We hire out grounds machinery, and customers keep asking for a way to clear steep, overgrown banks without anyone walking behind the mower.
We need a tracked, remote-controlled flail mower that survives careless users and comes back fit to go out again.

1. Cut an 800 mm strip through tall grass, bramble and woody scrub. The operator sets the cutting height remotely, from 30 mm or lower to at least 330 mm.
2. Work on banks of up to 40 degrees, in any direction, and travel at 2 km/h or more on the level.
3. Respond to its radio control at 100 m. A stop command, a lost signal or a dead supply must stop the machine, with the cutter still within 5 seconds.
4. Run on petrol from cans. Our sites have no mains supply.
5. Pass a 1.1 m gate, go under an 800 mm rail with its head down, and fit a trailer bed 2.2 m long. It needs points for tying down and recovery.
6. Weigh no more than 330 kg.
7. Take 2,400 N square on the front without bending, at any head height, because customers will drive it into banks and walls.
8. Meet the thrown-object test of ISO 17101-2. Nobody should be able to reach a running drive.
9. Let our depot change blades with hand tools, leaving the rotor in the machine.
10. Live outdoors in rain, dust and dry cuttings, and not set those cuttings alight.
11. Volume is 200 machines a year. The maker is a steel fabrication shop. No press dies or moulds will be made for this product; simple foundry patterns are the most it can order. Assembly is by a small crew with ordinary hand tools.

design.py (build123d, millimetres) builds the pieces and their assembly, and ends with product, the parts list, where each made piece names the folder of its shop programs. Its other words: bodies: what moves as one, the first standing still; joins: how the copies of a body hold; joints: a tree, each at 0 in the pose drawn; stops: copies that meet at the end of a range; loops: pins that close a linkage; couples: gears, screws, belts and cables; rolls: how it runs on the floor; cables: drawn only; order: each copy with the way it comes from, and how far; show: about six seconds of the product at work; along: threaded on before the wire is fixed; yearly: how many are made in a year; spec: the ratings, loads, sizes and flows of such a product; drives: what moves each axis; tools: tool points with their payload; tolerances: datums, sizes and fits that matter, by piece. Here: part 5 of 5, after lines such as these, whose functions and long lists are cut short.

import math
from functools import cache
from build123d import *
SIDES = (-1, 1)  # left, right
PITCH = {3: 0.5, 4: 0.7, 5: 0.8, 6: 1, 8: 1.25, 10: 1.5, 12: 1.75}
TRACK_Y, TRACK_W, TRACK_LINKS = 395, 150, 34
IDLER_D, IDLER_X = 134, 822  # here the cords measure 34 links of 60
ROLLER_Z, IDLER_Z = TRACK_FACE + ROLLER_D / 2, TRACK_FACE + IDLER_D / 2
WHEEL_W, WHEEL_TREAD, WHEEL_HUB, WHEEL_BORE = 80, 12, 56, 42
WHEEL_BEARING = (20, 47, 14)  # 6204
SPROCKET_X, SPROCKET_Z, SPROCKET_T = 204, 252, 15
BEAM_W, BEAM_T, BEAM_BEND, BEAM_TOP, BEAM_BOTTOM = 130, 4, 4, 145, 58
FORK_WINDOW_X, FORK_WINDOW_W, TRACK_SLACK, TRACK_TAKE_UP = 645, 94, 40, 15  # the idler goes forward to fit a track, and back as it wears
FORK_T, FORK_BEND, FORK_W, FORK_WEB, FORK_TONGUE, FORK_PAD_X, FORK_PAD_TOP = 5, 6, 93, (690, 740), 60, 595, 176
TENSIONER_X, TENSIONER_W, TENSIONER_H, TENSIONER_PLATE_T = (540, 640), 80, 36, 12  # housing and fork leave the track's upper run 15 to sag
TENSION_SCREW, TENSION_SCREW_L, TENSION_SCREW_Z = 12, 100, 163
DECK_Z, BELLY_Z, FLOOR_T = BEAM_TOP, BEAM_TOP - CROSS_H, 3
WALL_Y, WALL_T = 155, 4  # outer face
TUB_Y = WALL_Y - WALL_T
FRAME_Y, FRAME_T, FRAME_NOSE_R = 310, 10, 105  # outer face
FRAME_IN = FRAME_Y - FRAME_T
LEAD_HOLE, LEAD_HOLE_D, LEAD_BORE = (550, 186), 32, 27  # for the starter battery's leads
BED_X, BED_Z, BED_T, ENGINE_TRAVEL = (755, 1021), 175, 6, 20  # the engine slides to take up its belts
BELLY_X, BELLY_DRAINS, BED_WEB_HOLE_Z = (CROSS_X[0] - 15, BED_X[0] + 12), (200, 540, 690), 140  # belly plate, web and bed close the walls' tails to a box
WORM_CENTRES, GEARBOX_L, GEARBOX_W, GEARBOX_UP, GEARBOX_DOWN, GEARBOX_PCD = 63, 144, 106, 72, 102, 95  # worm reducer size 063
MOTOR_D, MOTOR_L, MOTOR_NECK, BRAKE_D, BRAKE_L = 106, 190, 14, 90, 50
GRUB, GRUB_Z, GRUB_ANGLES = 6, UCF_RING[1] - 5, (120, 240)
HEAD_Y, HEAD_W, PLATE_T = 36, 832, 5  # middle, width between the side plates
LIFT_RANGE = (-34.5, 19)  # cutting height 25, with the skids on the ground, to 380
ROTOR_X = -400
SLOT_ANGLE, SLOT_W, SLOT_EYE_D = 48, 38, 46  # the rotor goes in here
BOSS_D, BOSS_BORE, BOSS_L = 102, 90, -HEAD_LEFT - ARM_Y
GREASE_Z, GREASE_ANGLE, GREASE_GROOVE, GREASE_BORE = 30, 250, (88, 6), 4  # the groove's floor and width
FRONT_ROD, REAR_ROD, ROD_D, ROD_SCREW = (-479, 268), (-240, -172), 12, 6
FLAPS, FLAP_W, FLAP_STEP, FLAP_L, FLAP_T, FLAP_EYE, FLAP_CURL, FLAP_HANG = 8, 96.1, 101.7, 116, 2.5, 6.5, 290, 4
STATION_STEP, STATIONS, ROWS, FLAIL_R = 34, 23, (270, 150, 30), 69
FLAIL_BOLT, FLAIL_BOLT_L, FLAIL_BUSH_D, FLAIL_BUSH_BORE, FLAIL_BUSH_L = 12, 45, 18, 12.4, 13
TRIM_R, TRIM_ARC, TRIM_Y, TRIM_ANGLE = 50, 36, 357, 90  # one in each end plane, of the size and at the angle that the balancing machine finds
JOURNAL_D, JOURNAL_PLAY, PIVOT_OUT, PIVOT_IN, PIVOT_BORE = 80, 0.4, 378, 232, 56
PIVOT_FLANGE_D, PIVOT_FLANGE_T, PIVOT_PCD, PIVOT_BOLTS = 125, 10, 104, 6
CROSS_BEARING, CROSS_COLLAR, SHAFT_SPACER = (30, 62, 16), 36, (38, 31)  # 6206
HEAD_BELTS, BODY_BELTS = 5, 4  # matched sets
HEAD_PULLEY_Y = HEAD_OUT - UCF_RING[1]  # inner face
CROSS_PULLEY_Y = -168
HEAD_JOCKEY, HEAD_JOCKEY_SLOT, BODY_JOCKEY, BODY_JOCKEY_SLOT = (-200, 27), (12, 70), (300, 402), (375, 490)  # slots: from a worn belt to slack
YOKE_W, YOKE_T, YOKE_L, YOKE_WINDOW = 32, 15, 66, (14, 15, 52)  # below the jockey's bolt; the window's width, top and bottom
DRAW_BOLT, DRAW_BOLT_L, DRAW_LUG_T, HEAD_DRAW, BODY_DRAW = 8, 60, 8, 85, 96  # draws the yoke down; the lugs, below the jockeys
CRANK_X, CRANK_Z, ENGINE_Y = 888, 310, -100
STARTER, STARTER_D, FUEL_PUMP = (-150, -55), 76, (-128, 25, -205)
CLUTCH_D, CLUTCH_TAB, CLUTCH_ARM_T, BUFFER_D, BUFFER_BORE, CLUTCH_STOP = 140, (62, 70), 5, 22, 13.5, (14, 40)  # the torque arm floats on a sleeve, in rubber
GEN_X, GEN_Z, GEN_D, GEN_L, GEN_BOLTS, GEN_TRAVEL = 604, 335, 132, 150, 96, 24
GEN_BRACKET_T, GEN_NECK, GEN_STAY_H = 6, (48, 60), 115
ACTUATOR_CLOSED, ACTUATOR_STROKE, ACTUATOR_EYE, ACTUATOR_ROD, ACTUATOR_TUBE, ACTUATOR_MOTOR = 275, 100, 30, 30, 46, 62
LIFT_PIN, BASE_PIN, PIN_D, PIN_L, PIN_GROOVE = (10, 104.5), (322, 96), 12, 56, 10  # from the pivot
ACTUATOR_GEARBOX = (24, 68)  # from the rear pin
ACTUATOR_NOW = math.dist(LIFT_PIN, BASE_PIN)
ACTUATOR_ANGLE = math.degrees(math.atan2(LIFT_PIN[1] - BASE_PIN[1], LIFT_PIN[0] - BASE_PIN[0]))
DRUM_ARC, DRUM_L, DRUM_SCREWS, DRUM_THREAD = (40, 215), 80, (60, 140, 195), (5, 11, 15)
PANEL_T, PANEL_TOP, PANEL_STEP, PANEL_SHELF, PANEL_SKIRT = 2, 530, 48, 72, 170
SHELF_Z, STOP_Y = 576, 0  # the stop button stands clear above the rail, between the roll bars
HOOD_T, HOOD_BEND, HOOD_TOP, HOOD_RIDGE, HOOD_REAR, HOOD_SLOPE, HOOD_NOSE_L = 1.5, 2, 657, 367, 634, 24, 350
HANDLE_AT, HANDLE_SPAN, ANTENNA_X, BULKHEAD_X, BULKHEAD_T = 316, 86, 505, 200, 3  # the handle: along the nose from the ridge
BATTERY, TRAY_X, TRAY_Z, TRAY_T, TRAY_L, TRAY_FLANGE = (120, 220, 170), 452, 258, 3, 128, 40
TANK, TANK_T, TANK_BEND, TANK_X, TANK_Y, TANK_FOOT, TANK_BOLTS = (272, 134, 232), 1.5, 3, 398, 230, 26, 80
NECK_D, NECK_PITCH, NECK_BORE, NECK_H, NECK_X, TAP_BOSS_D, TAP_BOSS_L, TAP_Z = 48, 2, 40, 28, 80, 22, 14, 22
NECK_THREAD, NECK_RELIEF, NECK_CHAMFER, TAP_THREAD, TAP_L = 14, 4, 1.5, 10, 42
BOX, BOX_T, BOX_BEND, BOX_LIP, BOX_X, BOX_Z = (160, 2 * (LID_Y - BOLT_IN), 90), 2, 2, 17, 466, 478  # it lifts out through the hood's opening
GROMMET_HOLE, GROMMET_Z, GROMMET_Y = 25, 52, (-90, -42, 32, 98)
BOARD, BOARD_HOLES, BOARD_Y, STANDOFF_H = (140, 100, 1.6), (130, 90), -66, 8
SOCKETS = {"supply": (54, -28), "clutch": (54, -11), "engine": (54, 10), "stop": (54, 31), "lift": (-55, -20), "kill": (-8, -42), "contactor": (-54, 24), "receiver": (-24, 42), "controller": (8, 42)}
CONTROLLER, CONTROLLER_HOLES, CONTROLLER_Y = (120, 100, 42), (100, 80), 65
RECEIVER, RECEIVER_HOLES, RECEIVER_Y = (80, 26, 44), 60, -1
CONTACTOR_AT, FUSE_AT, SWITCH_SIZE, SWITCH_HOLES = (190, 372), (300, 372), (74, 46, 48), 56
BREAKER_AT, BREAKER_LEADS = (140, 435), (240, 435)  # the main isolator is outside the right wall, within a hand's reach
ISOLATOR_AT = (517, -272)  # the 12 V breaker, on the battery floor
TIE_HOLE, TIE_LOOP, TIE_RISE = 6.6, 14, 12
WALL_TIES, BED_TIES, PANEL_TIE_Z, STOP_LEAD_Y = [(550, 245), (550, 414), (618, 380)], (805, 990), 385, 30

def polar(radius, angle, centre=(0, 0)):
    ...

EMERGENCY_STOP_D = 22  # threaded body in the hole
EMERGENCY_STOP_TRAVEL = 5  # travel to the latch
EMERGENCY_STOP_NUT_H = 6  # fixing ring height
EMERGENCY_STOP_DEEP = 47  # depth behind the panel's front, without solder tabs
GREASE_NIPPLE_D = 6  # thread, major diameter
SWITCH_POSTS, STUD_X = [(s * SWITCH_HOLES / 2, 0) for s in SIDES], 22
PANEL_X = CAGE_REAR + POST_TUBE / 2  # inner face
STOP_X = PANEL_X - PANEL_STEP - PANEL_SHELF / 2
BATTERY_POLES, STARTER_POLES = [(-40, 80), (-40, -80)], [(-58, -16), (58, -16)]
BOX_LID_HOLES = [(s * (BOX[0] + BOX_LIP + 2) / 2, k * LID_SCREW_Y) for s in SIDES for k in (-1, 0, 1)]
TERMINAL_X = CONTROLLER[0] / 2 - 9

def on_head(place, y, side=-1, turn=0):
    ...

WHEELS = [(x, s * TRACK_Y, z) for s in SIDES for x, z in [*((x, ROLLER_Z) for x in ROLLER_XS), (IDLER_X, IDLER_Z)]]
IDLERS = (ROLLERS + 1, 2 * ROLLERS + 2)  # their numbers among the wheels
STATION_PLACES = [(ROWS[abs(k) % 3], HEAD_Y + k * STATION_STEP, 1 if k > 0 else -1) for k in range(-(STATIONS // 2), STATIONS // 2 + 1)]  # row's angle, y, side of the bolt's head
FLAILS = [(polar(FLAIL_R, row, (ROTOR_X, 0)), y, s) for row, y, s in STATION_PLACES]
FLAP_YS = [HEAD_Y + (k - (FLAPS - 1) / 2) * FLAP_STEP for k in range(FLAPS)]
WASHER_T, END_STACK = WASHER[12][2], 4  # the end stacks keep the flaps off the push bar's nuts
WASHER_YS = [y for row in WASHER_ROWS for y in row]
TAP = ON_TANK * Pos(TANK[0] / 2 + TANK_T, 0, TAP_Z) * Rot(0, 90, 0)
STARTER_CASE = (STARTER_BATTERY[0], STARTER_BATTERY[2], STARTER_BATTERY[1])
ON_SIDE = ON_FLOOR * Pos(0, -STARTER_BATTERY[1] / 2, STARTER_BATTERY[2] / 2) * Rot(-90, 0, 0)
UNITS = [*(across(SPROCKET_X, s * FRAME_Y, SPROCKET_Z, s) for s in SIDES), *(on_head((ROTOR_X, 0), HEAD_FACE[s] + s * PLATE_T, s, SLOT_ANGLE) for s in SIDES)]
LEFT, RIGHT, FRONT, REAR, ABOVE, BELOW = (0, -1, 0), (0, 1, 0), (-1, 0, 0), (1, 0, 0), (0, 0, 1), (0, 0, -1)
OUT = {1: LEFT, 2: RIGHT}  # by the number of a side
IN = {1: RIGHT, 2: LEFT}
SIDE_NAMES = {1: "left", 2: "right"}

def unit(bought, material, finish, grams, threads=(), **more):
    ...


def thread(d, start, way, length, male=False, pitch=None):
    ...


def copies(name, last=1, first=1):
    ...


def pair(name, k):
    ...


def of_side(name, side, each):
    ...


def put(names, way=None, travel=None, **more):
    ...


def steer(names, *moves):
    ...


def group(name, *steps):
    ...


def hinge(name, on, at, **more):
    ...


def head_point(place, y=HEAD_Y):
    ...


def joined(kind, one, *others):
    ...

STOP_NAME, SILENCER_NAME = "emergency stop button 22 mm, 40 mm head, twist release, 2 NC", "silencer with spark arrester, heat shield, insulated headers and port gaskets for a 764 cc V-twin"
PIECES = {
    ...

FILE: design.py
    "Main breaker": unit("main breaker and isolator switch 48 V 100 A, IP67, ignition-protected, with terminal covers", "PBT", "black plastic", 150, [thread(6, (*p, 0), ABOVE, 12) for p in SWITCH_POSTS]),
    "Generator fuse": unit("sealed fuse holder with a fuse 58 V 60 A and terminal covers", "PBT", "black plastic", 120, [thread(6, (*p, 0), ABOVE, 12) for p in SWITCH_POSTS]),
    "Control breaker": unit("breaker and isolator switch 12 V 30 A, IP67, with terminal covers", "PBT", "black plastic", 150, [thread(6, (*p, 0), ABOVE, 12) for p in SWITCH_POSTS]),
    "Emergency stop body": unit(STOP_NAME, "pa6", "yellow plastic", 14, [thread(EMERGENCY_STOP_D, (0, 0, -13), ABOVE, 12.5, True, 1.5)]),
    "Emergency stop head": unit(STOP_NAME, "pa6", "red plastic", 14),
    "Emergency stop nut": unit(STOP_NAME, "pa6", "grey plastic", 4, [thread(EMERGENCY_STOP_D, (0, 0, -PANEL_T), BELOW, EMERGENCY_STOP_NUT_H, pitch=1.5)]),
    "Emergency stop contacts": unit(STOP_NAME, "pa6", "grey plastic", 28),
}
PIECES["Filler neck"]["threads"] = [thread(NECK_D, (0, 0, NECK_H), BELOW, NECK_THREAD, True, NECK_PITCH)]
PIECES["Pivot boss"]["threads"] = [thread(GREASE_NIPPLE_D, (BOSS_D / 2, 0, GREASE_Z), FRONT, (BOSS_D - BOSS_BORE) / 2)]
PIECES["Jockey yoke"]["threads"] = [thread(DRAW_BOLT, (0, -YOKE_L, YOKE_T / 2), RIGHT, YOKE_L - YOKE_WINDOW[2])]
PIECES["Tensioner plate"]["threads"] = [thread(TENSION_SCREW, (0, TENSION_SCREW_Z - BEAM_TOP, 0), ABOVE, TENSIONER_PLATE_T)]

WHEEL_NUMBERS = range(1, len(WHEELS) + 1)
WHEEL_COPY = {k: f"Idler-{IDLERS.index(k) + 1}" if k in IDLERS else f"Roller-{k - (k > IDLERS[0])}" for k in WHEEL_NUMBERS}
WHEEL_BODY = {k: name.lower().replace("-", " ") for k, name in WHEEL_COPY.items()}
WHEEL_SIDE = {k: 1 + (k > IDLERS[0]) for k in WHEEL_NUMBERS}
STATION_NUMBERS, FLAP_NUMBERS = range(1, STATIONS + 1), range(1, FLAPS + 1)
BLADE_STATION = {k: (k - 1) // 2 for k in range(1, 2 * STATIONS + 1)}

ROTOR = ["Rotor tube-1", *copies("Rotor disc", 2), "Drive stub-1", "Idle stub-1", *copies("Flail lug", 2 * STATIONS), *copies("Balance weight", 2), *copies("Trim weight", 2), *copies("Flail bush", STATIONS), *copies("Flail bolt", STATIONS),
         *copies("Flail nut", STATIONS), *pair("Flange bearing inner ring", 2), *of_side("Grub screw, thread lock", 2, 4), "Head pulley-2", "Key-7", "End washer-5", "End bolt, thread lock-5"]

HEAD = ["Left side plate-1", "Right side plate-1", "Head shell-1", "Head tube-1", *copies("Head arm", 2), *copies("Pivot boss", 2), *copies("Pivot bush", 2), *copies("Grease nipple", 2), *copies("Lift lever", 2), *copies("Skid web", 2),
        *copies("Skid shoe", 2), *copies("Skid screw", 10), *copies("Skid nut", 10), "Push bar-1", "Left bar shoe-1", "Right bar shoe-1", *copies("Push bar bolt, thread lock", 4), *copies("Push bar washer", 4), *copies("Push bar nut", 4),
        *copies("Flap rod", 2), *copies("Rod screw, thread lock", 4), *copies("Rod washer", 2), *copies("Flap washer", len(WASHER_YS)), *pair("Flange bearing housing", 2), *copies("Rotor bearing bolt, thread lock", 8),
        *copies("Rotor bearing washer", 8), *copies("Rotor bearing nut", 8), "Bearing cap-1", *copies("Head belt", HEAD_BELTS), "Head jockey hub-1", "Head jockey spacer-1", "Head jockey bolt-1", "Jockey washer-2", "Jockey nut-2",
        "Jockey yoke-2", "Head draw lug-1", "Draw bolt, thread lock-2", *copies("Wrap plate", 2), *copies("Wrap ring", 2), "Head guard face-1", "Head guard rim-1", *copies("Guard tab", 4), *copies("Guard weld nut", 4), *copies("Head guard screw, thread lock", 4)]
BODIES = {
    "frame": ["Track beam-1"], "head": HEAD, "rotor": ROTOR,
    "crank": ["Engine crankshaft-1", "Crank key-1", "Engine pulley-1", "Clutch pulley-1", "End washer-6", "End bolt, thread lock-6"],  # with the clutch engaged; released, its pulley stands still
    "cross shaft": ["Cross shaft-1", *copies("Cross bearing inner ring", 2), "Inner shaft spacer-1", "Outer shaft spacer-1", "Cross pulley-1", "Head pulley-1", *pair("Key", 3), *pair("End washer", 2), *pair("End bolt, thread lock", 2)],
    "actuator": ["Lift actuator-1"], "stroke": ["Lift actuator rod-1", "Clevis pin-2", "Pin clip-2"],
    "generator": ["Generator rotor-1"], "body jockey": ["Body jockey wheel-1"], "head jockey": ["Head jockey wheel-1"], "rear flap": ["Rear flap-1"], "stop button": ["Emergency stop head-1"],
    **{f"flap {k}": [f"Front flap-{k}"] for k in FLAP_NUMBERS},
    **{f"flail {k}": [f"Flail blade-{k}"] for k in BLADE_STATION},
    **{WHEEL_BODY[k]: [WHEEL_COPY[k], *pair("Wheel bearing outer ring", k)] for k in WHEEL_NUMBERS},
}
JOINTS = [
    {**hinge("lift", "frame", head_point((0, 0), 0), range=list(LIFT_RANGE)), "moves": "head"},
    hinge("actuator", "frame", head_point(BASE_PIN, 0)),
    {"name": "stroke", "type": "slide", "on": "actuator", "moves": "stroke", "at": list(head_point(LIFT_PIN, 0)), "axis": [polar(1, ACTUATOR_ANGLE)[0], 0, polar(1, ACTUATOR_ANGLE)[1]],
     "range": [ACTUATOR_CLOSED - ACTUATOR_NOW, ACTUATOR_CLOSED + ACTUATOR_STROKE - ACTUATOR_NOW]},
    hinge("crank", "frame", (CRANK_X, ENGINE_Y, CRANK_Z)), hinge("cross shaft", "frame", head_point((0, 0), -FRAME_Y)), hinge("rotor", "head", head_point((ROTOR_X, 0))),
    hinge("generator", "frame", (GEN_X, ENGINE_Y, GEN_Z)), hinge("body jockey", "frame", (BODY_JOCKEY[0], CROSS_PULLEY_Y, BODY_JOCKEY[1])), hinge("head jockey", "head", head_point(HEAD_JOCKEY, HEAD_PULLEY_Y)),
    hinge("rear flap", "head", head_point(REAR_ROD), slack=True),
    *(hinge(f"flap {k}", "head", head_point(FRONT_ROD, y), slack=True) for k, y in zip(FLAP_NUMBERS, FLAP_YS)),
    *(hinge(f"flail {k}", "rotor", head_point(*FLAILS[station][:2]), slack=True) for k, station in BLADE_STATION.items()),
    {"name": "stop button", "type": "slide", "on": "frame", "moves": "stop button", "at": [STOP_X, STOP_Y, SHELF_Z], "axis": list(BELOW), "range": [0, EMERGENCY_STOP_TRAVEL], "holds_by": ["Emergency stop head-1", "Emergency stop body-1"]},
]
COUPLES = [
    {"follows": "cross shaft", "drive": "crank", "between": ["Cross pulley-1", "Clutch pulley-1"], "belt": "Body belt-1"},
    {"follows": "rotor", "drive": "cross shaft", "between": ["Head pulley-2", "Head pulley-1"], "belt": "Head belt-1"},
    {"follows": "generator", "drive": "crank", "between": ["Generator rotor-1", "Engine pulley-1"], "belt": "Generator belt-1"},
    {"follows": "body jockey", "drive": "crank", "between": ["Body jockey wheel-1", "Clutch pulley-1"], "belt": "Body belt-1", "crossed": True},
    {"follows": "head jockey", "drive": "cross shaft", "between": ["Head jockey wheel-1", "Head pulley-1"], "belt": "Head belt-1", "crossed": True},
]
# A new track, taut, ends the tensioners' range; slot and screw have TRACK_TAKE_UP more for its wear, and lock nut and axle bolts are slackened first
SLACKENED = -360 * TRACK_SLACK / PITCH[TENSION_SCREW]
STOPS = [{"joint": f"{SIDE_NAMES[n]} tensioner", "at": 0, "between": [f"Idler-{n}", f"Rubber track-{n}"]} for n in OUT]
LOOPS = [{"between": ["stroke", "head"], "at": list(head_point(LIFT_PIN, 0)), "axis": [0, 1, 0]}]
DRIVES = [{"joint": "crank", "by": ["Engine-1", "Engine crankshaft-1"], "rated": 48, "peak": 54, "speed": 21600}]
for n, s in zip(OUT, SIDES):
    side, motor, k = SIDE_NAMES[n], f"{SIDE_NAMES[n].title()} gear motor", IDLERS[n - 1]
    BODIES |= {f"{side} sprocket": [f"Sprocket-{n}", f"Sprocket hub-{n}", f"Drive shaft-{n}", f"{motor} output-1", f"Flange bearing inner ring-{n}", *pair("Grub screw, thread lock", n), *pair("Key", n), f"End washer-{n}", f"End bolt, thread lock-{n}"],
               f"{side} tension screw": [f"Tension screw-{n}", f"Tension lock nut-{n}"],
               f"{side} tensioner": [f"Idler fork-{n}", f"Axle-{k}", *pair("Wheel bearing inner ring", k), *pair("Axle spacer", k), *pair("Axle bolt, thread lock", k), *pair("Idler washer", n)]}
    JOINTS += [
        hinge(f"{side} sprocket", "frame", (SPROCKET_X, s * TRACK_Y, SPROCKET_Z)),
        {"name": f"{side} tension screw", "type": "screw", "on": "frame", "moves": f"{side} tension screw", "at": [FORK_PAD_X, s * TRACK_Y, TENSION_SCREW_Z], "axis": list(REAR), "pitch": PITCH[TENSION_SCREW],
         "range": [SLACKENED, 0], "holds_by": [f"Tension lock nut-{n}", f"Tensioner plate-{n}"]},
        {"name": f"{side} tensioner", "type": "slide", "on": "frame", "moves": f"{side} tensioner", "at": [IDLER_X, s * TRACK_Y, IDLER_Z], "axis": list(REAR), "range": [-TRACK_SLACK, 0],
         "after": {f"{side} tension screw": SLACKENED}, "holds_by": [f"Idler washer-{2 * n}", f"Track beam-{n}"]},
    ]
    DRIVES.append({"joint": f"{side} sprocket", "by": [f"{motor}-1", f"{motor} output-1"], "rated": 74, "peak": 165, "speed": 450, "brake": True})  # 2.55 N m x 40 x 0.73 at 27 A; the peak at 60 A
DRIVES.append({"joint": "lift", "by": ["Lift actuator-1", "Lift actuator rod-1"], "rated": 554, "peak": 554, "speed": 4.4, "brake": True})
for k in WHEEL_NUMBERS:
    n = WHEEL_SIDE[k]
    JOINTS.append(hinge(WHEEL_BODY[k], f"{SIDE_NAMES[n]} tensioner" if k in IDLERS else "frame", WHEELS[k - 1]))
    COUPLES.append({"follows": WHEEL_BODY[k], "drive": f"{SIDE_NAMES[n]} sprocket", "between": [WHEEL_COPY[k], f"Sprocket-{n}"], "belt": f"Rubber track-{n}"})

WALLS = ["Left wall-1", "Right wall-1"]
FRONT_SEALS, REAR_SEALS = [*copies("Power cable seal", 3), "Coil lead seal-1"], ["Supply lead seal-1", "Loom seal-1", *copies("Motor cable seal", 2)]
JOINS = [  # MAG fillets, but for the TIG seams of tank, hood and control box
    *(j for m in copies("Cross member", 2) for j in joined("weld", m, *copies("Track beam", 2), "Belly plate-1", *WALLS, *copies("Side frame", 2))),
    *(j for name in ("Belly plate-1", "Nose plate-1", "Engine bed-1", "Bed web-1", "Lift beam-1") for j in joined("weld", name, *WALLS)),
    *joined("weld", "Nose plate-1", *copies("Side frame", 2)), *joined("weld", "Battery floor-1", WALLS[0], "Side frame-1"), *joined("weld", "Tank floor-1", WALLS[1], "Side frame-2"),
    *joined("weld", "Bed web-1", "Engine bed-1", "Belly plate-1"), *joined("weld", WALLS[0], *copies("Eye weld nut", 3), "Body draw lug-1", "Guard chin-1"), ["Left side plate-1", "Head draw lug-1", "weld"],
    *joined("weld", "Guard cheek-1", "Guard chin-1", "Pivot trough-1"), ["Pivot trough-1", "Side frame-1", "weld"], *joined("press", "Clutch buffer-1", "Clutch coil-1", "Clutch stop-1"),
    *joined("weld", "Lift beam-1", *copies("Lift lug", 2)), *joined("weld", "Cross member-2", "Generator bracket-1"), *joined("weld", WALLS[0], *copies("Guard post", 3)),
    *joined("weld", "Generator stay-1", WALLS[0], "Generator bracket-1", "Cross member-2"), *joined("weld", "Left side plate-1", *copies("Guard weld nut", 4)),
    *joined("press", WALLS[0], *copies("Cable tie", 3)), *joined("press", "Engine bed-1", *copies("Cable tie", 5, 4)), ["Rear panel-1", "Cable tie-6", "press"], ["Hood lid-1", "Lid magnet-1", "magnet"],
    *(j for n in OUT for j in (*joined("weld", f"Tensioner housing-{n}", f"Track beam-{n}", f"Tensioner plate-{n}"), [f"Tensioner plate-{n}", f"Track beam-{n}", "weld"], *joined("weld", WALLS[n - 1], *of_side("Hood boss", n, 3), *pair("Weld nut", n), f"Lid stop-{n}"),
                               [f"Wrap plate-{n}", f"Wrap ring-{n}", "weld"], [f"Cable bush-{n}", WALLS[n - 1], "press"],
                               *joined("weld", f"Control box end-{n}", "Control box-1", "Control box flange-1"), *joined("press", f"Control box end-{n}", *pair("Box clinch nut", n)),
                               [f"Sprocket-{n}", f"Sprocket hub-{n}", "weld"], [f"Skid web-{n}", f"Skid shoe-{n}", "weld"], [f"Pivot bush-{n}", f"Pivot boss-{n}", "press"],
                               *joined("weld", f"Head arm-{n}", "Head shell-1", "Head tube-1", f"Pivot boss-{n}"), *joined("weld", f"{SIDE_NAMES[n].title()} roll bar-1", "Waist rail-1", f"Cage foot-{n}"),
                               *joined("weld", f"Rear post-{n}", "Waist rail-1", f"Rear strut-{n}", "Rear panel-1"), *joined("weld", f"Rear strut-{n}", "Rear panel-1", *pair("Strut sleeve", n)),
                               [f"Cross bearing inner ring-{n}", "Cross shaft-1", "press"], [f"Cross bearing outer ring-{n}", "Pivot housing-1", "press"],
                               [f"Hood clinch nut-{n}", "Hood lid-1", "press"], [f"Tray clinch nut-{n}", "Battery tray-1", "press"])),
    *(j for k in WHEEL_NUMBERS for j in (*joined("press", WHEEL_COPY[k], *pair("Wheel bearing outer ring", k)), *joined("press", f"Axle-{k}", *pair("Wheel bearing inner ring", k)))),
    *joined("weld", "Head shell-1", "Left side plate-1", "Right side plate-1", "Head tube-1", *copies("Lift lever", 2)), *joined("weld", "Head tube-1", "Right side plate-1", *copies("Lift lever", 2)), ["Pivot boss-1", "Left side plate-1", "weld"],
    *joined("weld", "Push bar-1", "Left bar shoe-1", "Right bar shoe-1"),
    *joined("weld", "Rotor tube-1", *copies("Rotor disc", 2), *copies("Flail lug", 2 * STATIONS), *copies("Balance weight", 2), *copies("Trim weight", 2)), ["Rotor disc-1", "Drive stub-1", "weld"], ["Rotor disc-2", "Idle stub-1", "weld"],
    ["Bearing cap-1", "Flange bearing housing-4", "press"], ["Cable bush-3", "Bed web-1", "press"], ["Battery pad-1", "Battery strap-1", "glue"], ["Battery pad-2", "Starter strap-1", "glue"],
    *joined("weld", "Hood bulkhead-1", "Left hood side-1", "Right hood side-1"),
    *joined("weld", "Head guard rim-1", "Head guard face-1", *copies("Guard tab", 4)), ["Body guard rim-1", "Body guard face-1", "weld"],
    *joined("weld", "Fuel tank cover-1", *copies("Fuel tank side", 2), "Filler neck-1", "Tap boss-1"), [*copies("Fuel tank side", 2), "weld"],
    ["Control box-1", "Control box flange-1", "weld"], *joined("press", "Control box-1", *copies("Standoff", 6), *FRONT_SEALS, *REAR_SEALS),
    *joined("press", "Control box flange-1", *copies("Lid clinch nut", len(BOX_LID_HOLES))), ["Lid gasket-1", "Control box flange-1", "glue"],
    *([f"Pin clip-{k}", f"Clevis pin-{k}", "snap"] for k in (1, 2)),
]


def scaled(way, length):
    return tuple(length * v for v in way)


def ray(angle):
    return (polar(1, angle)[0], 0, polar(1, angle)[1])


def x_of(place):
    """The way in which a place's x points."""
    return tuple(round(v, 4) for v in Plane(place).x_dir)


def each_side(name, each, ways=OUT, travel=60):
    return [put(of_side(name, n, each), ways[n], travel) for n in OUT]


def wheel_steps(k):
    rings = [[f"Wheel bearing inner ring-{i}", f"Wheel bearing outer ring-{i}"] for i in (2 * k - 1, 2 * k)]
    return [group(WHEEL_BODY[k], put(WHEEL_COPY[k]), put(rings[0], LEFT, 40), put(f"Axle-{k}", RIGHT, 140), put(rings[1], RIGHT, 60), *(put(name, OUT[n], 40) for n, name in zip(OUT, pair("Axle spacer", k)))),
            put(f"@{WHEEL_BODY[k]}", *((REAR, 200) if k in IDLERS else (BELOW, 120)))]


def grub_steps(n):
    return [put(name, x_of(UNITS[n - 1] * Rot(0, 0, angle)), 20) for name, angle in zip(pair("Grub screw, thread lock", n), GRUB_ANGLES)]


def drive_steps(n):
    motor = f"{SIDE_NAMES[n].title()} gear motor"
    return [steer([f"{motor}-1", f"{motor} output-1"], scaled(IN[n], 5), (-8, 0, 0), (0, 0, 112), (-800, 0, 0)), steer(of_side("Gear motor bolt, thread lock", n, 4), scaled(OUT[n], 100), (0, 0, 500)),
            group(f"drive shaft {n}", put(f"Drive shaft-{n}"), put(f"Key-{2 * n - 1}", REAR, 20)), put(f"@drive shaft {n}", OUT[n], 480),
            put([f"Flange bearing housing-{n}", f"Flange bearing inner ring-{n}"], OUT[n], 200), put(of_side("Drive bearing bolt, thread lock", n, 4), OUT[n], 180), *grub_steps(n), put(f"Key-{2 * n}", REAR, 20),
            group(f"sprocket {n}", put(f"Sprocket hub-{n}"), put(f"Sprocket-{n}", OUT[n], 30)), put(f"@sprocket {n}", OUT[n], 140), put(f"End washer-{n}", OUT[n], 80), put(f"End bolt, thread lock-{n}", OUT[n], 100)]


def station_steps(k):
    row, _, s = STATION_PLACES[k - 1]
    way = REAR if row == ROWS[0] else ray(row)
    return [group(f"station {k}", put(f"Flail bush-{k}"), *(put(name, OUT[n], 30) for n, name in zip(OUT, pair("Flail blade", k)))), put(f"@station {k}", ray(row), 160),
            put(f"Flail nut-{k}", way, 140), steer(f"Flail bolt-{k}", (0, s * (FLAIL_BOLT_L + 1), 0), scaled(way, 140))]


def lugs_of(row):
    return [name for k in STATION_NUMBERS if STATION_PLACES[k - 1][0] == row for name in pair("Flail lug", k)]


FLAP_ROW = [name for _, name in sorted([*zip(FLAP_YS, copies("Front flap", FLAPS)), *zip(WASHER_YS, copies("Flap washer", len(WASHER_YS)))])]
OUT_OF_TUB = [(60, 0, 0), (0, 0, 8), (405, 0, 0), (0, 0, 400)]
CHASSIS_STEPS = [
    put("Track beam-1"), put(copies("Cross member", 2), ABOVE, 80), put("Track beam-2", RIGHT, 60), put("Belly plate-1", BELOW, 80), put(WALLS, ABOVE, 100), put("Nose plate-1", FRONT, 250),
    put(["Battery floor-1", "Tank floor-1"], ABOVE, 500), put(copies("Side frame", 2), ABOVE, 500), put("Bed web-1", ABOVE, 500), put("Engine bed-1", ABOVE, 480), put("Generator bracket-1", ABOVE, 500), put("Generator stay-1", REAR, 130),
    group("lift beam", put("Lift beam-1"), put(copies("Lift lug", 2), FRONT, 40)), put("@lift beam", ABOVE, 200), *each_side("Hood boss", 3, IN, 30), *each_side("Weld nut", 2),
    *each_side("Lid stop", 1, IN, 30), put(copies("Eye weld nut", 3), LEFT, 20), put("Body draw lug-1", LEFT, 30),
    group("chin", put("Guard chin-1"), put("Guard cheek-1", LEFT, 20), put("Pivot trough-1", ABOVE, 160)), put("@chin", FRONT, 300),
    put(copies("Guard post", 3), ABOVE, 400), put(copies("Tensioner housing", 2), ABOVE, 100), put(copies("Tensioner plate", 2), ABOVE, 100),
    put("Cable bush-1", LEFT, 30), put("Cable bush-2", RIGHT, 30), put("Cable bush-3", FRONT, 30), put(copies("Cable tie", 3), RIGHT, 20), put(copies("Cable tie", 5, 4), BELOW, 20),
    put(copies("Idler fork", 2), REAR, 320), *(put(f"Tension lock nut-{n}", ABOVE, 60) for n in OUT), put(copies("Tension screw", 2), FRONT, 140),
    *(step for k in WHEEL_NUMBERS for step in wheel_steps(k)),
    *(put(copies("Idler washer", 4)[n - 1::2], OUT[n], 60) for n in OUT), *(put(copies("Axle bolt, thread lock", 2 * len(WHEELS))[n - 1::2], OUT[n], 60) for n in OUT),
    *drive_steps(1), *drive_steps(2), *(put(f"Rubber track-{n}", in_place="wound") for n in OUT),  # endless, and levered on with the idler slack
]
ROTOR_GROUP = group(
    "rotor", put("Rotor tube-1"), *(put(lugs_of(row), ray(row), 80) for row in ROWS), put(copies("Balance weight", 2), BELOW, 80),
    *(step for n, stub in zip(OUT, ("Drive stub-1", "Idle stub-1")) for step in (group(f"stub {n}", put(stub), put(f"Rotor disc-{n}", IN[n], 40)), put(f"@stub {n}", OUT[n], 60))),
    put(copies("Trim weight", 2), ray(TRIM_ANGLE), 80), *(step for k in sorted(STATION_NUMBERS, key=lambda k: abs(k - (STATIONS + 1) / 2)) for step in station_steps(k)),
    *(step for n in OUT for step in (group(f"wrap guard {n}", put(f"Wrap plate-{n}"), put(f"Wrap ring-{n}", IN[n], 20)), put(f"@wrap guard {n}", OUT[n], 130))))
HEAD_GROUP = group(
    "head", put("Head shell-1"), put("Head tube-1", REAR, 80), put(copies("Head arm", 2), REAR, 100), put(copies("Lift lever", 2), REAR, 300), *each_side("Pivot boss", 1, travel=160),
    put("Left side plate-1", LEFT, 40), put("Right side plate-1", RIGHT, 40), put([*copies("Guard weld nut", 4), "Head draw lug-1"], LEFT, 20),
    *each_side("Pivot bush", 1, IN, 80), put(copies("Grease nipple", 2), ray(GREASE_ANGLE), 20),
    ROTOR_GROUP, put("@rotor", ray(SLOT_ANGLE + 180), 420), *(put([f"Flange bearing housing-{n + 2}", f"Flange bearing inner ring-{n + 2}"], OUT[n], 120) for n in OUT),
    *(steer(name, scaled(ray(SLOT_ANGLE + 45 + 90 * k), 32), scaled(ray(SLOT_ANGLE + 180), 320)) for n in OUT for k, name in enumerate(of_side("Rotor bearing nut", n, 4))),
    *each_side("Rotor bearing washer", 4), *each_side("Rotor bearing bolt, thread lock", 4), *grub_steps(3), *grub_steps(4), put("Bearing cap-1", RIGHT, 40),
    group("front flaps", put("Flap rod-1"), *(put(name, RIGHT, HEAD_W + 20) for name in FLAP_ROW)), put("@front flaps", FRONT, 220),
    group("rear flap", put("Flap rod-2"), put("Rear flap-1", RIGHT, HEAD_W + 20)), put("@rear flap", BELOW, 140),
    *each_side("Rod washer", 1), *(put(copies("Rod screw, thread lock", 4)[n - 1::2], OUT[n], 60) for n in OUT),
    group("push bar", put("Push bar-1"), put("Left bar shoe-1", RIGHT, 60), put("Right bar shoe-1", LEFT, 60)), put("@push bar", FRONT, 300),
    put(copies("Push bar nut", 4), FRONT, 180), *each_side("Push bar washer", 2), *each_side("Push bar bolt, thread lock", 2),
    *(step for n in OUT for step in (group(f"skid {n}", put(f"Skid web-{n}"), put(f"Skid shoe-{n}", ray(225), 40)), put(f"@skid {n}", OUT[n], 100))), *each_side("Skid screw", 5, IN, 30), *each_side("Skid nut", 5))
PIVOT_STEPS = [
    HEAD_GROUP, put("@head", FRONT, 400), put(copies("Pivot shim", 2), ABOVE, 200),
    group("cross shaft", put("Pivot housing-1"), put(["Cross bearing inner ring-2", "Cross bearing outer ring-2"], LEFT, 40), put("Cross shaft-1", RIGHT, 320), put(["Cross bearing inner ring-1", "Cross bearing outer ring-1"], RIGHT, 120)),
    steer("@cross shaft", (0, 319, 0), *OUT_OF_TUB), steer("Pivot stub-1", (0, -260, 0), *OUT_OF_TUB),
    *(steer(of_side(name, n, PIVOT_BOLTS), scaled(IN[n], 85), (0, 0, 400)) for name in ("Pivot washer", "Pivot bolt, thread lock") for n in OUT),
    steer(["Lift actuator-1", "Lift actuator rod-1"], (0, 0, -60), (1300, 0, 0)), put(copies("Clevis pin", 2), LEFT, 70), put(copies("Pin clip", 2), FRONT, 20),
    steer("Inner shaft spacer-1", (0, 100, 0), (0, 0, 400)), put("Key-5", REAR, 20), steer("Cross pulley-1", (0, 70, 0), (0, 0, 400)), put("End washer-3", RIGHT, 40), put("End bolt, thread lock-3", RIGHT, 50),
    put("Outer shaft spacer-1", LEFT, 120), put(["Key-6", "Key-7"], REAR, 20), put(copies("Head pulley", 2), LEFT, 80), put(copies("End washer", 5, 4), LEFT, 30), put(copies("End bolt, thread lock", 5, 4), LEFT, 50),
]


def jockey_steps(n, which, stud, *spacer):
    """The jockey goes in at the slack end of its slot, and the draw bolt tensions the belts."""
    name = f"{which.title()} jockey"
    return [group(f"{which} jockey", put(f"{name} bolt-1"), put([f"{name} hub-1", f"{name} wheel-1"], RIGHT, 130), *(put(s, RIGHT, 80) for s in spacer), put(f"Jockey yoke-{n}", RIGHT, 60)),
            put(f"@{which} jockey", LEFT, 80), steer(f"Draw bolt, thread lock-{n}", (0, 0, -62), (0, -100, 0), (0, 0, 600)),
            steer(f"Jockey washer-{n}", (0, stud + WASHER_T, 0), (0, 0, 400)), steer(f"Jockey nut-{n}", (0, stud, 0), (0, 0, 400))]


POWER_STEPS = [
    group("battery tray", put("Battery tray-1"), put(copies("Tray clinch nut", 2), BELOW, 20)), steer("@battery tray", (0, 0, 175), (245, 0, 0), (0, 0, 300)), *each_side("Tray bolt", 2), *each_side("Tray nut", 2, IN, 30),
    steer(["Main contactor-1", "Generator fuse-1"], (0, -20, 0), (0, 0, 400)), steer(copies("Switch screw, thread lock", 4), (0, 30, 0), (0, 0, 400)),
    put("Main breaker-1", RIGHT, 60), put(pair("Switch screw, thread lock", 3), LEFT, 30),
    steer(["Generator-1", "Generator rotor-1"], (0, 38, 0), (40, 0, 0), (0, 0, 450)), put(copies("Generator washer", 4), LEFT, 20), put(copies("Generator bolt, thread lock", 4), LEFT, 40),
    group("engine", put(["Engine-1", "Engine blower housing-1", "Engine air cleaner-1", "Engine crankshaft-1"]), put("Crank key-1", REAR, 20), put("Engine pulley-1", LEFT, 130),
          put(["Clutch coil-1", "Clutch pulley-1"], LEFT, 130), put("Clutch buffer-1", LEFT, 20), put("End washer-6", LEFT, 30), put("End bolt, thread lock-6", LEFT, 50)),
    put("@engine", ABOVE, 550), put(copies("Engine washer", 4), BELOW, 90), put(copies("Engine bolt, thread lock", 4), BELOW, 90),
    put("Traction battery-1", ABOVE, 450), group("battery strap", put("Battery strap-1"), put("Battery pad-1", BELOW, 200)), put("@battery strap", ABOVE, 450), put(copies("Battery strap screw, thread lock", 2), ABOVE, 450),
    put("Control breaker-1", ABOVE, 550), put(copies("Breaker screw, thread lock", 2), BELOW, 80), steer("Starter battery-1", (0, 0, 10), (-12, 0, 0), (0, 0, 540)),
    group("starter strap", put("Starter strap-1"), put("Battery pad-2", BELOW, 120)), put("@starter strap", ABOVE, 550), put(copies("Starter strap screw", 2), ABOVE, 550), put(copies("Starter strap nut", 2), BELOW, 80),
    # The belts are endless. The generator's goes over the clutch and under its torque arm before the arm's stop is fitted.
    # The others go on before their jockeys, which leaves them the slack to pass the rims, the body belts with the engine forward. These pass the cross pulley through the wall's eye.
    put("Generator belt-1", in_place="wound"), put("Clutch stop-1", LEFT, 60), put("Clutch bolt, thread lock-1", LEFT, 120),
    *(put(name, in_place="wound") for name in (*copies("Body belt", BODY_BELTS), *copies("Head belt", HEAD_BELTS))), *jockey_steps(1, "body", 22), *jockey_steps(2, "head", 24, "Head jockey spacer-1"),
    steer("Eye cover-1", (0, 12, 0), (0, 0, 400)), put(copies("Eye cover screw, thread lock", 3), RIGHT, 20),
    group("tank", put("Fuel tank side-1"), put("Fuel tank side-2", RIGHT, 20), put("Fuel tank cover-1", ABOVE, 260), put("Filler neck-1", ABOVE, 30), put("Tap boss-1", REAR, 50), put("Fuel tap-1", REAR, 50), put("Fuel cap-1", ABOVE, 30)),
    put("@tank", ABOVE, 550), put(copies("Tank bolt", 4), ABOVE, 550), put(copies("Tank nut", 4), BELOW, 80),
    group("control box", put("Control box-1"), *each_side("Control box end", 1, travel=20), put("Control box flange-1", ABOVE, 20), put(copies("Standoff", 6), BELOW, 20),
          put(copies("Lid clinch nut", len(BOX_LID_HOLES)), BELOW, 20), *each_side("Box clinch nut", 2, IN, 20), put(FRONT_SEALS, FRONT, 40),
          put(REAR_SEALS, REAR, 40), put(["Relay board-1", "Motor controller-1", "Radio receiver-1"], ABOVE, 110),
          put(copies("Board screw, thread lock", 6), ABOVE, 100), put(copies("Module screw, locking patch", 6), BELOW, 30), put("Lid gasket-1", ABOVE, 20)),
]
COVER_STEPS = [
    group("hood", put("Hood bulkhead-1"), put("Left hood side-1", LEFT, 40), put("Right hood side-1", RIGHT, 40), put("Lid magnet-1", ray(90 + HOOD_SLOPE), 30), put("Magnet nut-1", ray(270 + HOOD_SLOPE), 20)),
    put("@hood", ABOVE, 250), put("@control box", ABOVE, 220), *each_side("Hood screw, thread lock", 2),
    # For work on the belts the body guard is unbolted and slid outward along the pivot; it lifts off once cage and silencer are away.
    group("body guard", put("Body guard face-1"), put("Body guard rim-1", RIGHT, 30)), steer("@body guard", (0, -68, 0), (0, 0, 520)), put(copies("Body guard bolt, thread lock", 3), LEFT, 50),
    steer("Pivot cover-1", scaled(ray(sum(DRUM_ARC) / 2), 45), (0, 0, 400)), *(put(name, ray(a), 30) for name, a in zip(copies("Pivot cover screw, thread lock", 3), DRUM_SCREWS)),
    put(["Silencer-1", "Silencer shield-1", *copies("Header sleeve", 2)], LEFT, 320), put(copies("Silencer bolt, high-temperature thread lock", 4), LEFT, 60),
    group("head guard", put("Head guard rim-1"), put(copies("Guard tab", 4), RIGHT, 30), put("Head guard face-1", LEFT, 30)), put("@head guard", LEFT, 130), put(copies("Head guard screw, thread lock", 4), LEFT, 130),
    group("cage", put("Waist rail-1"), put("Left roll bar-1", RIGHT, 40), put("Right roll bar-1", LEFT, 40), put(copies("Cage foot", 2), BELOW, 60), put(copies("Rear post", 2), BELOW, 60), put(copies("Rear strut", 2), BELOW, 60),
          *each_side("Strut sleeve", 2, travel=40), steer("Rear panel-1", (0, 0, -60), (200, 0, 0)), put("Cable tie-6", FRONT, 20), put(["Emergency stop body-1", "Emergency stop head-1"], ABOVE, 80), put("Emergency stop nut-1", BELOW, 70), put("Emergency stop contacts-1", BELOW, 70)),
    steer("@cage", (0, 0, 100), (40, 0, 0), (0, 0, 500)), *(steer(pair("Cage foot bolt, thread lock", n), scaled(IN[n], 24), (0, 0, 300)) for n in OUT), *each_side("Strut bolt", 2), *each_side("Strut nut", 2, IN, 25),
    put(copies("Lid spacer", len(BOX_LID_HOLES)), ABOVE, 160), put("Control box lid-1", ABOVE, 160), put(copies("Box lid screw, thread lock", len(BOX_LID_HOLES)), ABOVE, 160),
    group("lid", put("Hood lid-1"), *each_side("Hood clinch nut", 1, IN, 20), put("Hood handle-1", ray(90 + HOOD_SLOPE), 30), put(copies("Handle screw, thread lock", 2), ray(270 + HOOD_SLOPE), 40),
          put("Antenna-1", ABOVE, 40), put("Antenna nut-1", BELOW, 40)),
    put("@lid", ABOVE, 250), *each_side("Hood knob", 1),
]
FLAILS_OUT = {f"flail {k}": (ROWS[0] - STATION_PLACES[station][0] + 180) % 360 - 180 for k, station in BLADE_STATION.items() if STATION_PLACES[station][0] != ROWS[0]}


def cable(diameter, colour, *corners, start="frame"):
    """A cable through corners, each rounded to a little over three diameters."""
    points = [Vector(p) for p in corners]
    ways = [(b - a).normalized() for a, b in zip(points, points[1:])]
    through = [[start, points[0], ways[0]]]
    for corner, before, after in zip(points[1:], ways, ways[1:]):
        setback = 3.2 * diameter * math.tan(math.radians(before.get_angle(after)) / 2)
        through += [["frame", corner - before * setback, before], ["frame", corner + after * setback, after]]
    through.append(["frame", points[-1], ways[-1]])
    return {"d": diameter, "finish": f"{colour} rubber", "through": [[body, [round(v, 1) for v in at], [round(v, 3) for v in way]] for body, at, way in through]}


def to_board(name, y, z):
    """The corners from outside the control box, through a grommet, down into that socket."""
    x, across_board = SOCKETS[name]
    end = (BOX_X + x, BOARD_Y + across_board, BOX_Z + STANDOFF_H + BOARD[2])
    return (end[0], y, z), end


def motor_cables(side, *corners):
    """The phases, and to that side of them the thin cable of encoder and brake, which begins at the next terminal."""
    (x, y, z), *way = corners
    thin = [(x, y + 22 * side, z - 2), (x + 17, y + 4 * side, z + 4), *(Vector(p) + Vector(5, 4 * side, 4 if p[2] == z else 8) for p in way)]
    return [cable(11, "black", *(Vector(p) - Vector(2, 2 * side, 2) for p in corners)), cable(5, "black", *thin)]


WAY_Z, (LIFT_Y, SIGNAL_Y, MINUS_Y, PLUS_Y) = BOX_Z + GROMMET_Z, GROMMET_Y
AHEAD, BEHIND, STUD_Y = BOX_X - BOX[0] / 2 - 64, BOX_X + BOX[0] / 2 + 46, TUB_Y - SWITCH_SIZE[2] - 7  # where they rise before and behind the box
BATTERY_PLUS, BATTERY_MINUS = ((TRAY_X + x, y, TRAY_Z + TRAY_T + BATTERY[2] + 6) for x, y in BATTERY_POLES)
STARTER_PLUS, STARTER_MINUS = (tuple((ON_SIDE * Pos(x, y, STARTER_CASE[2] + 6)).position) for x, y in STARTER_POLES)
CONTACTOR_OUT, CONTACTOR_IN, FUSE_IN, FUSE_OUT = ((x + s * STUD_X, STUD_Y, z) for x, z in (CONTACTOR_AT, FUSE_AT) for s in SIDES)
BREAKER_OUT, BREAKER_IN = ((BREAKER_AT[0] + s * STUD_X, WALL_Y + SWITCH_SIZE[2] + 7, BREAKER_AT[1]) for s in SIDES)
(THROUGH_X, THROUGH_Z), OUTSIDE_Y, BAY_Y = BREAKER_LEADS, BREAKER_IN[1], STARTER_PLUS[1] + 6
BRAKE_X, (LEAD_X, LEAD_Z), REGULATOR = SPROCKET_X + GEARBOX_L / 2 + MOTOR_NECK + MOTOR_L + BRAKE_L, LEAD_HOLE, (GEN_X - 35, ENGINE_Y + GEN_BRACKET_T + GEN_L + 10)
ISOLATOR_IN, ISOLATOR_OUT = ((ISOLATOR_AT[0] + s * STUD_X, ISOLATOR_AT[1], DECK_Z + FLOOR_T + SWITCH_SIZE[2] + 7) for s in SIDES)
WALL_RUN, BED_RUN, PANEL_RUN, CLUTCH_RUN = TIE_RISE - TUB_Y, BED_Z - BED_T - TIE_RISE, PANEL_X - TIE_RISE, WALL_TIES[2][0]  # through the ties
ACTUATOR_LEAD = tuple((on_head(BASE_PIN, 0, turn=ACTUATOR_ANGLE) * Pos(ACTUATOR_GEARBOX[0], ACTUATOR_MOTOR)).position)
TAP_END = tuple((TAP * Pos(0, 0, TAP_BOSS_L + TAP_L)).position)
CABLES = [
    cable(9, "red", BATTERY_PLUS, (THROUGH_X, BATTERY_PLUS[1], THROUGH_Z + 6), (THROUGH_X, OUTSIDE_Y, THROUGH_Z + 6), BREAKER_IN),
    cable(9, "red", BREAKER_OUT, (*BREAKER_OUT[:2], 366), (THROUGH_X, OUTSIDE_Y, 366), (THROUGH_X, OUTSIDE_Y, THROUGH_Z - 6), (THROUGH_X, STUD_Y, THROUGH_Z - 6), CONTACTOR_IN),
    cable(9, "red", CONTACTOR_OUT, (*CONTACTOR_OUT[:2], 410), (215, 130, 410), (AHEAD - 20, 130, 410), (AHEAD + 10, PLUS_Y, WAY_Z), (BOX_X - TERMINAL_X, PLUS_Y, WAY_Z)),
    cable(9, "black", BATTERY_MINUS, (AHEAD, 72, BATTERY_MINUS[2]), (AHEAD, 72, WAY_Z), (AHEAD + 45, MINUS_Y, WAY_Z), (BOX_X - TERMINAL_X, MINUS_Y, WAY_Z)),
    cable(7, "red", (*REGULATOR, 322), (535, REGULATOR[1], 322), (535, 128, 322), (380, 128, 322), (340, STUD_Y, 335), (*FUSE_IN[:2], 335), FUSE_IN),
    cable(7, "red", FUSE_OUT, (360, STUD_Y, FUSE_OUT[2]), (360, STUD_Y, BATTERY_PLUS[2]), BATTERY_PLUS),
    cable(7, "black", (*REGULATOR, 350), (526, REGULATOR[1], 350), (526, REGULATOR[1], 456), BATTERY_MINUS),
    *motor_cables(1, (BOX_X + TERMINAL_X, MINUS_Y, WAY_Z), (BEHIND, MINUS_Y, WAY_Z), (BEHIND, MINUS_Y, 470), (BEHIND, 97, 400), (BEHIND, 97, 235), (BEHIND, -70, 215), (BRAKE_X, -70, 215)),
    *motor_cables(-1, (BOX_X + TERMINAL_X, PLUS_Y, WAY_Z), (BEHIND, PLUS_Y, WAY_Z), (BEHIND, PLUS_Y, 475), (BEHIND, 124, 420), (BEHIND, 124, 190), (BRAKE_X, 110, 190)),
    cable(8, "red", STARTER_PLUS, (335, BAY_Y, LEAD_Z - 5), (LEAD_X - 5, BAY_Y, LEAD_Z - 5), (LEAD_X - 5, -15, LEAD_Z - 5), (CRANK_X + STARTER[0], -15, LEAD_Z - 5), (CRANK_X + STARTER[0], -15, CRANK_Z + STARTER[1] - STARTER_D / 2)),
    cable(8, "black", STARTER_MINUS, (450, BAY_Y - 6, 194), (490, BAY_Y - 14, LEAD_Z - 5), (LEAD_X + 5, BAY_Y - 14, LEAD_Z - 5), (LEAD_X + 5, -45, LEAD_Z - 5), (CRANK_X - 118, -45, LEAD_Z)),
    cable(4, "red", STARTER_PLUS, (330, BAY_Y, 208), (ISOLATOR_IN[0], BAY_Y, 208), ISOLATOR_IN),

    cable(4, "red", ISOLATOR_OUT, (LEAD_X + 4, -240, ISOLATOR_OUT[2]), (LEAD_X + 4, -210, LEAD_Z + 6), (LEAD_X + 4, WALL_RUN, LEAD_Z + 6), (LEAD_X + 4, WALL_RUN, 432), (BEHIND, LIFT_Y - 1, 470), (BEHIND, LIFT_Y - 1, WAY_Z + 4), *to_board("supply", LIFT_Y - 1, WAY_Z + 4)),
    cable(4, "black", STARTER_MINUS, (445, BAY_Y + 6, LEAD_Z + 6), (LEAD_X - 4, BAY_Y + 6, LEAD_Z + 6), (LEAD_X - 4, WALL_RUN, LEAD_Z + 6), (LEAD_X - 4, WALL_RUN, 432), (BEHIND - 10, LIFT_Y - 5, 470), (BEHIND - 10, LIFT_Y - 5, WAY_Z - 2), *to_board("supply", LIFT_Y - 5, WAY_Z - 2)),
    cable(5, "black", (CRANK_X - CLUTCH_D / 2, WALL_RUN, CRANK_Z), (CLUTCH_RUN, WALL_RUN, CRANK_Z), (CLUTCH_RUN, WALL_RUN, 420), (BEHIND + 12, LIFT_Y + 5, 470), (BEHIND + 12, LIFT_Y + 5, WAY_Z), *to_board("clutch", LIFT_Y + 5, WAY_Z)),
    cable(7, "black", (CRANK_X - 116, SIGNAL_Y - 4, 318), (748, SIGNAL_Y - 4, 318), (BEHIND + 18, SIGNAL_Y - 4, 452), (BEHIND + 18, SIGNAL_Y - 4, WAY_Z - 3), *to_board("engine", SIGNAL_Y - 4, WAY_Z - 3)),
    cable(6, "black", (STOP_X, STOP_Y, SHELF_Z - EMERGENCY_STOP_DEEP), (STOP_X, STOP_Y, 505), (PANEL_RUN, STOP_Y, 425), (PANEL_RUN, STOP_Y, 355), (1060, STOP_LEAD_Y, BED_RUN), (795, STOP_LEAD_Y, BED_RUN),
          (770, STOP_LEAD_Y, BED_WEB_HOLE_Z), (686, STOP_LEAD_Y, BED_WEB_HOLE_Z), (686, STOP_LEAD_Y, 384), (BEHIND + 18, SIGNAL_Y + 5, 452), (BEHIND + 18, SIGNAL_Y + 5, WAY_Z), *to_board("stop", SIGNAL_Y + 5, WAY_Z)),
    cable(9, "black", ACTUATOR_LEAD, (AHEAD + 10, 0, 421), (AHEAD + 10, LIFT_Y, 421), (AHEAD + 10, LIFT_Y, WAY_Z), *to_board("lift", LIFT_Y, WAY_Z), start="actuator"),
    cable(3, "black", (CRANK_X - 116, -60, 318), (748, -60, 318), (BEHIND + 18, -60, 452), (BEHIND + 22, LIFT_Y - 7, 490), (BEHIND + 22, LIFT_Y - 7, WAY_Z + 5), (BOX_X + 72, LIFT_Y - 7, WAY_Z + 5),
          (BOX_X + 58, LIFT_Y - 18, WAY_Z + 5), *to_board("kill", LIFT_Y - 18, WAY_Z + 5)),
    cable(4, "black", (CONTACTOR_AT[0], TUB_Y - SWITCH_SIZE[2], 358), (CONTACTOR_AT[0], -70, 358), (AHEAD - 14, -70, 358), (AHEAD - 14, -70, WAY_Z), (AHEAD + 30, SIGNAL_Y, WAY_Z), *to_board("contactor", SIGNAL_Y, WAY_Z)),
    *(cable(3, "black", (BOX_X + SOCKETS[name][0], y, BOX_Z + BOX_T + top), (BOX_X + SOCKETS[name][0], y, WAY_Z + 10), *to_board(name, BOARD_Y + SOCKETS[name][1], WAY_Z + 10))
      for name, y, top in (("receiver", RECEIVER_Y, RECEIVER[2]), ("controller", CONTROLLER_Y - CONTROLLER[1] / 2 + 4, CONTROLLER[2]))),
    cable(3, "black", (ANTENNA_X, 0, HOOD_TOP - 16), (ANTENNA_X, 0, 600), (BEHIND - 10, SIGNAL_Y, 600), (BEHIND - 10, SIGNAL_Y, WAY_Z + 6.5), (BOX_X + 66, SIGNAL_Y, WAY_Z + 6.5), (BOX_X + 26, RECEIVER_Y, WAY_Z + 6.5), (BOX_X + 26, RECEIVER_Y, BOX_Z + BOX_T + RECEIVER[2])),
    cable(12, "black", TAP_END, (655, TANK_Y, TAP_END[2]), (655, ENGINE_Y - FUEL_PUMP[2], CRANK_Z + FUEL_PUMP[1]), (CRANK_X + FUEL_PUMP[0], ENGINE_Y - FUEL_PUMP[2], CRANK_Z + FUEL_PUMP[1])),  # fuel hose; its ends go over the barbs under spring clips
]

product = {
    "name": "Tracked remote-controlled flail mower",
    "yearly": 200,
    "pieces": PIECES, "bodies": BODIES, "joins": JOINS, "joints": JOINTS, "stops": STOPS, "loops": LOOPS, "couples": COUPLES, "drives": DRIVES,
    "rolls": {"along": list(FRONT), "wheels": [["left sprocket", "Sprocket-1"], ["right sprocket", "Sprocket-2"]]},  # it stands on its tracks, which these sprockets drive from above
    "tools": [{"on": "Rotor tube-1", "at": list(head_point((ROTOR_X, 0))), "payload_kg": 0}],
    # 36 V rail: traction battery, 25 Ah, 100 A at peak. Plus runs through the main breaker and the contactor to the motor controller, minus straight to it (16 mm2).
    # Generator, 50 A: through its own 60 A fuse to the battery's plus, ahead of the breaker (10 mm2); it feeds the motors, and the pack's limiter passes 20 A at most to the cells.
    # 12 V rail: starter battery, charged by the engine's own coil; 150 A to the starter (16 mm2), and 20 A through the control breaker and the fuse F1 to the relay board (4 mm2). 5 V rail: U1 on that board, 0.15 A.
    # Track motors, 2 x 27 A, 60 A at peak: the controller's two channels, each by a cable of 3 x 6 mm2. Their Hall encoders and brakes: its inputs and brake outputs, by the thin cable beside it.
    # Lift actuator, 12 A: reversing relays K1 and K2, socket J2 with two contacts a lead, which also brings its potentiometer to the processor U2.
    # Clutch, 4 A: relay K3, socket J4. Starter solenoid, 3 A: relay K4; with fuel valve, 0.5 A, throttle actuator and speed sensor in the engine loom on J5.
    # Magneto: relay K5 earths its kill lead, on J3, unless it is energised; so a stop, a lost signal or a dead supply ends the spark.
    # Contactor coil, 0.5 A: relay K6, socket J7. Receiver: J8, with the antenna's coaxial cable. Commands to the motor controller: J9.
    # Tilt sensor U3, on the same board: at 20 degrees nose-down with the head raised, the processor halts the tracks and lowers the head; beyond 20 degrees uphill it holds them to 1.3 km/h.
    # Stop button, on J6: one contact feeds all relay coils and the fuel valve, the other the contactor coil; pressed, it drops the contactor, sets both brakes, opens the clutch and stops the engine.
    # Each lead to the board ends in the keyed plug of its socket, each heavy lead in a ring terminal
    "cables": CABLES,
    "order": CHASSIS_STEPS + PIVOT_STEPS + POWER_STEPS + COVER_STEPS,
    "show": [{"move": {"crank": -443, **FLAILS_OUT}, "seconds": 1}, {"move": {"crank": -1772, "lift": -34}, "seconds": 1.5}, {"move": {"crank": -4430, "roll": 500}, "seconds": 2.5, "steady": True},
             {"move": {"crank": -5760, "lift": LIFT_RANGE[1]}, "seconds": 1.5}],
    "tolerances": {  # JS7 on the bearing seats as drawn, which is N7 on the bearing's own size
        **{name: {"general": "ISO 2768-mK", "datums": [[WHEEL_HUB / 2, 0, WHEEL_W / 2]], "features": [{"at": [0, 0, s * (WHEEL_W - WHEEL_BEARING[2]) / 2], "size": "JS7", "ra": 1.6} for s in SIDES]} for name in ("Roller", "Idler")},
        "Pivot housing": {"general": "ISO 2768-mK", "datums": [[0, PIVOT_PCD / 2, FRAME_IN], [(JOURNAL_D - JOURNAL_PLAY) / 2, 0, FRAME_Y]],
                          "features": [{"at": [0, 0, z], "size": "JS7", "position": 0.05, "ra": 1.6} for z in (PIVOT_IN + CROSS_BEARING[2] / 2, PIVOT_OUT - CROSS_BEARING[2] / 2)]},
    },
    "spec": {"grams": 330000, "size": [None, 988, None], "volts": 36, "watts": 1600, "use": "vehicle, outdoor", "hot": {"Silencer-1": 450},
             "loads": [{"on": "Push bar-1", "newtons": 2400, "way": list(REAR)}, {"joint": "cross shaft", "newton_metres": 66}],
             "flows": [{"of": "petrol", "bar": 0.02, "in": [TANK_X + NECK_X, TANK_Y, DECK_Z + FLOOR_T + TANK[2] + 8], "out": [TAP_END[0] - 2, *TAP_END[1:]], "bore": 4}]},
}
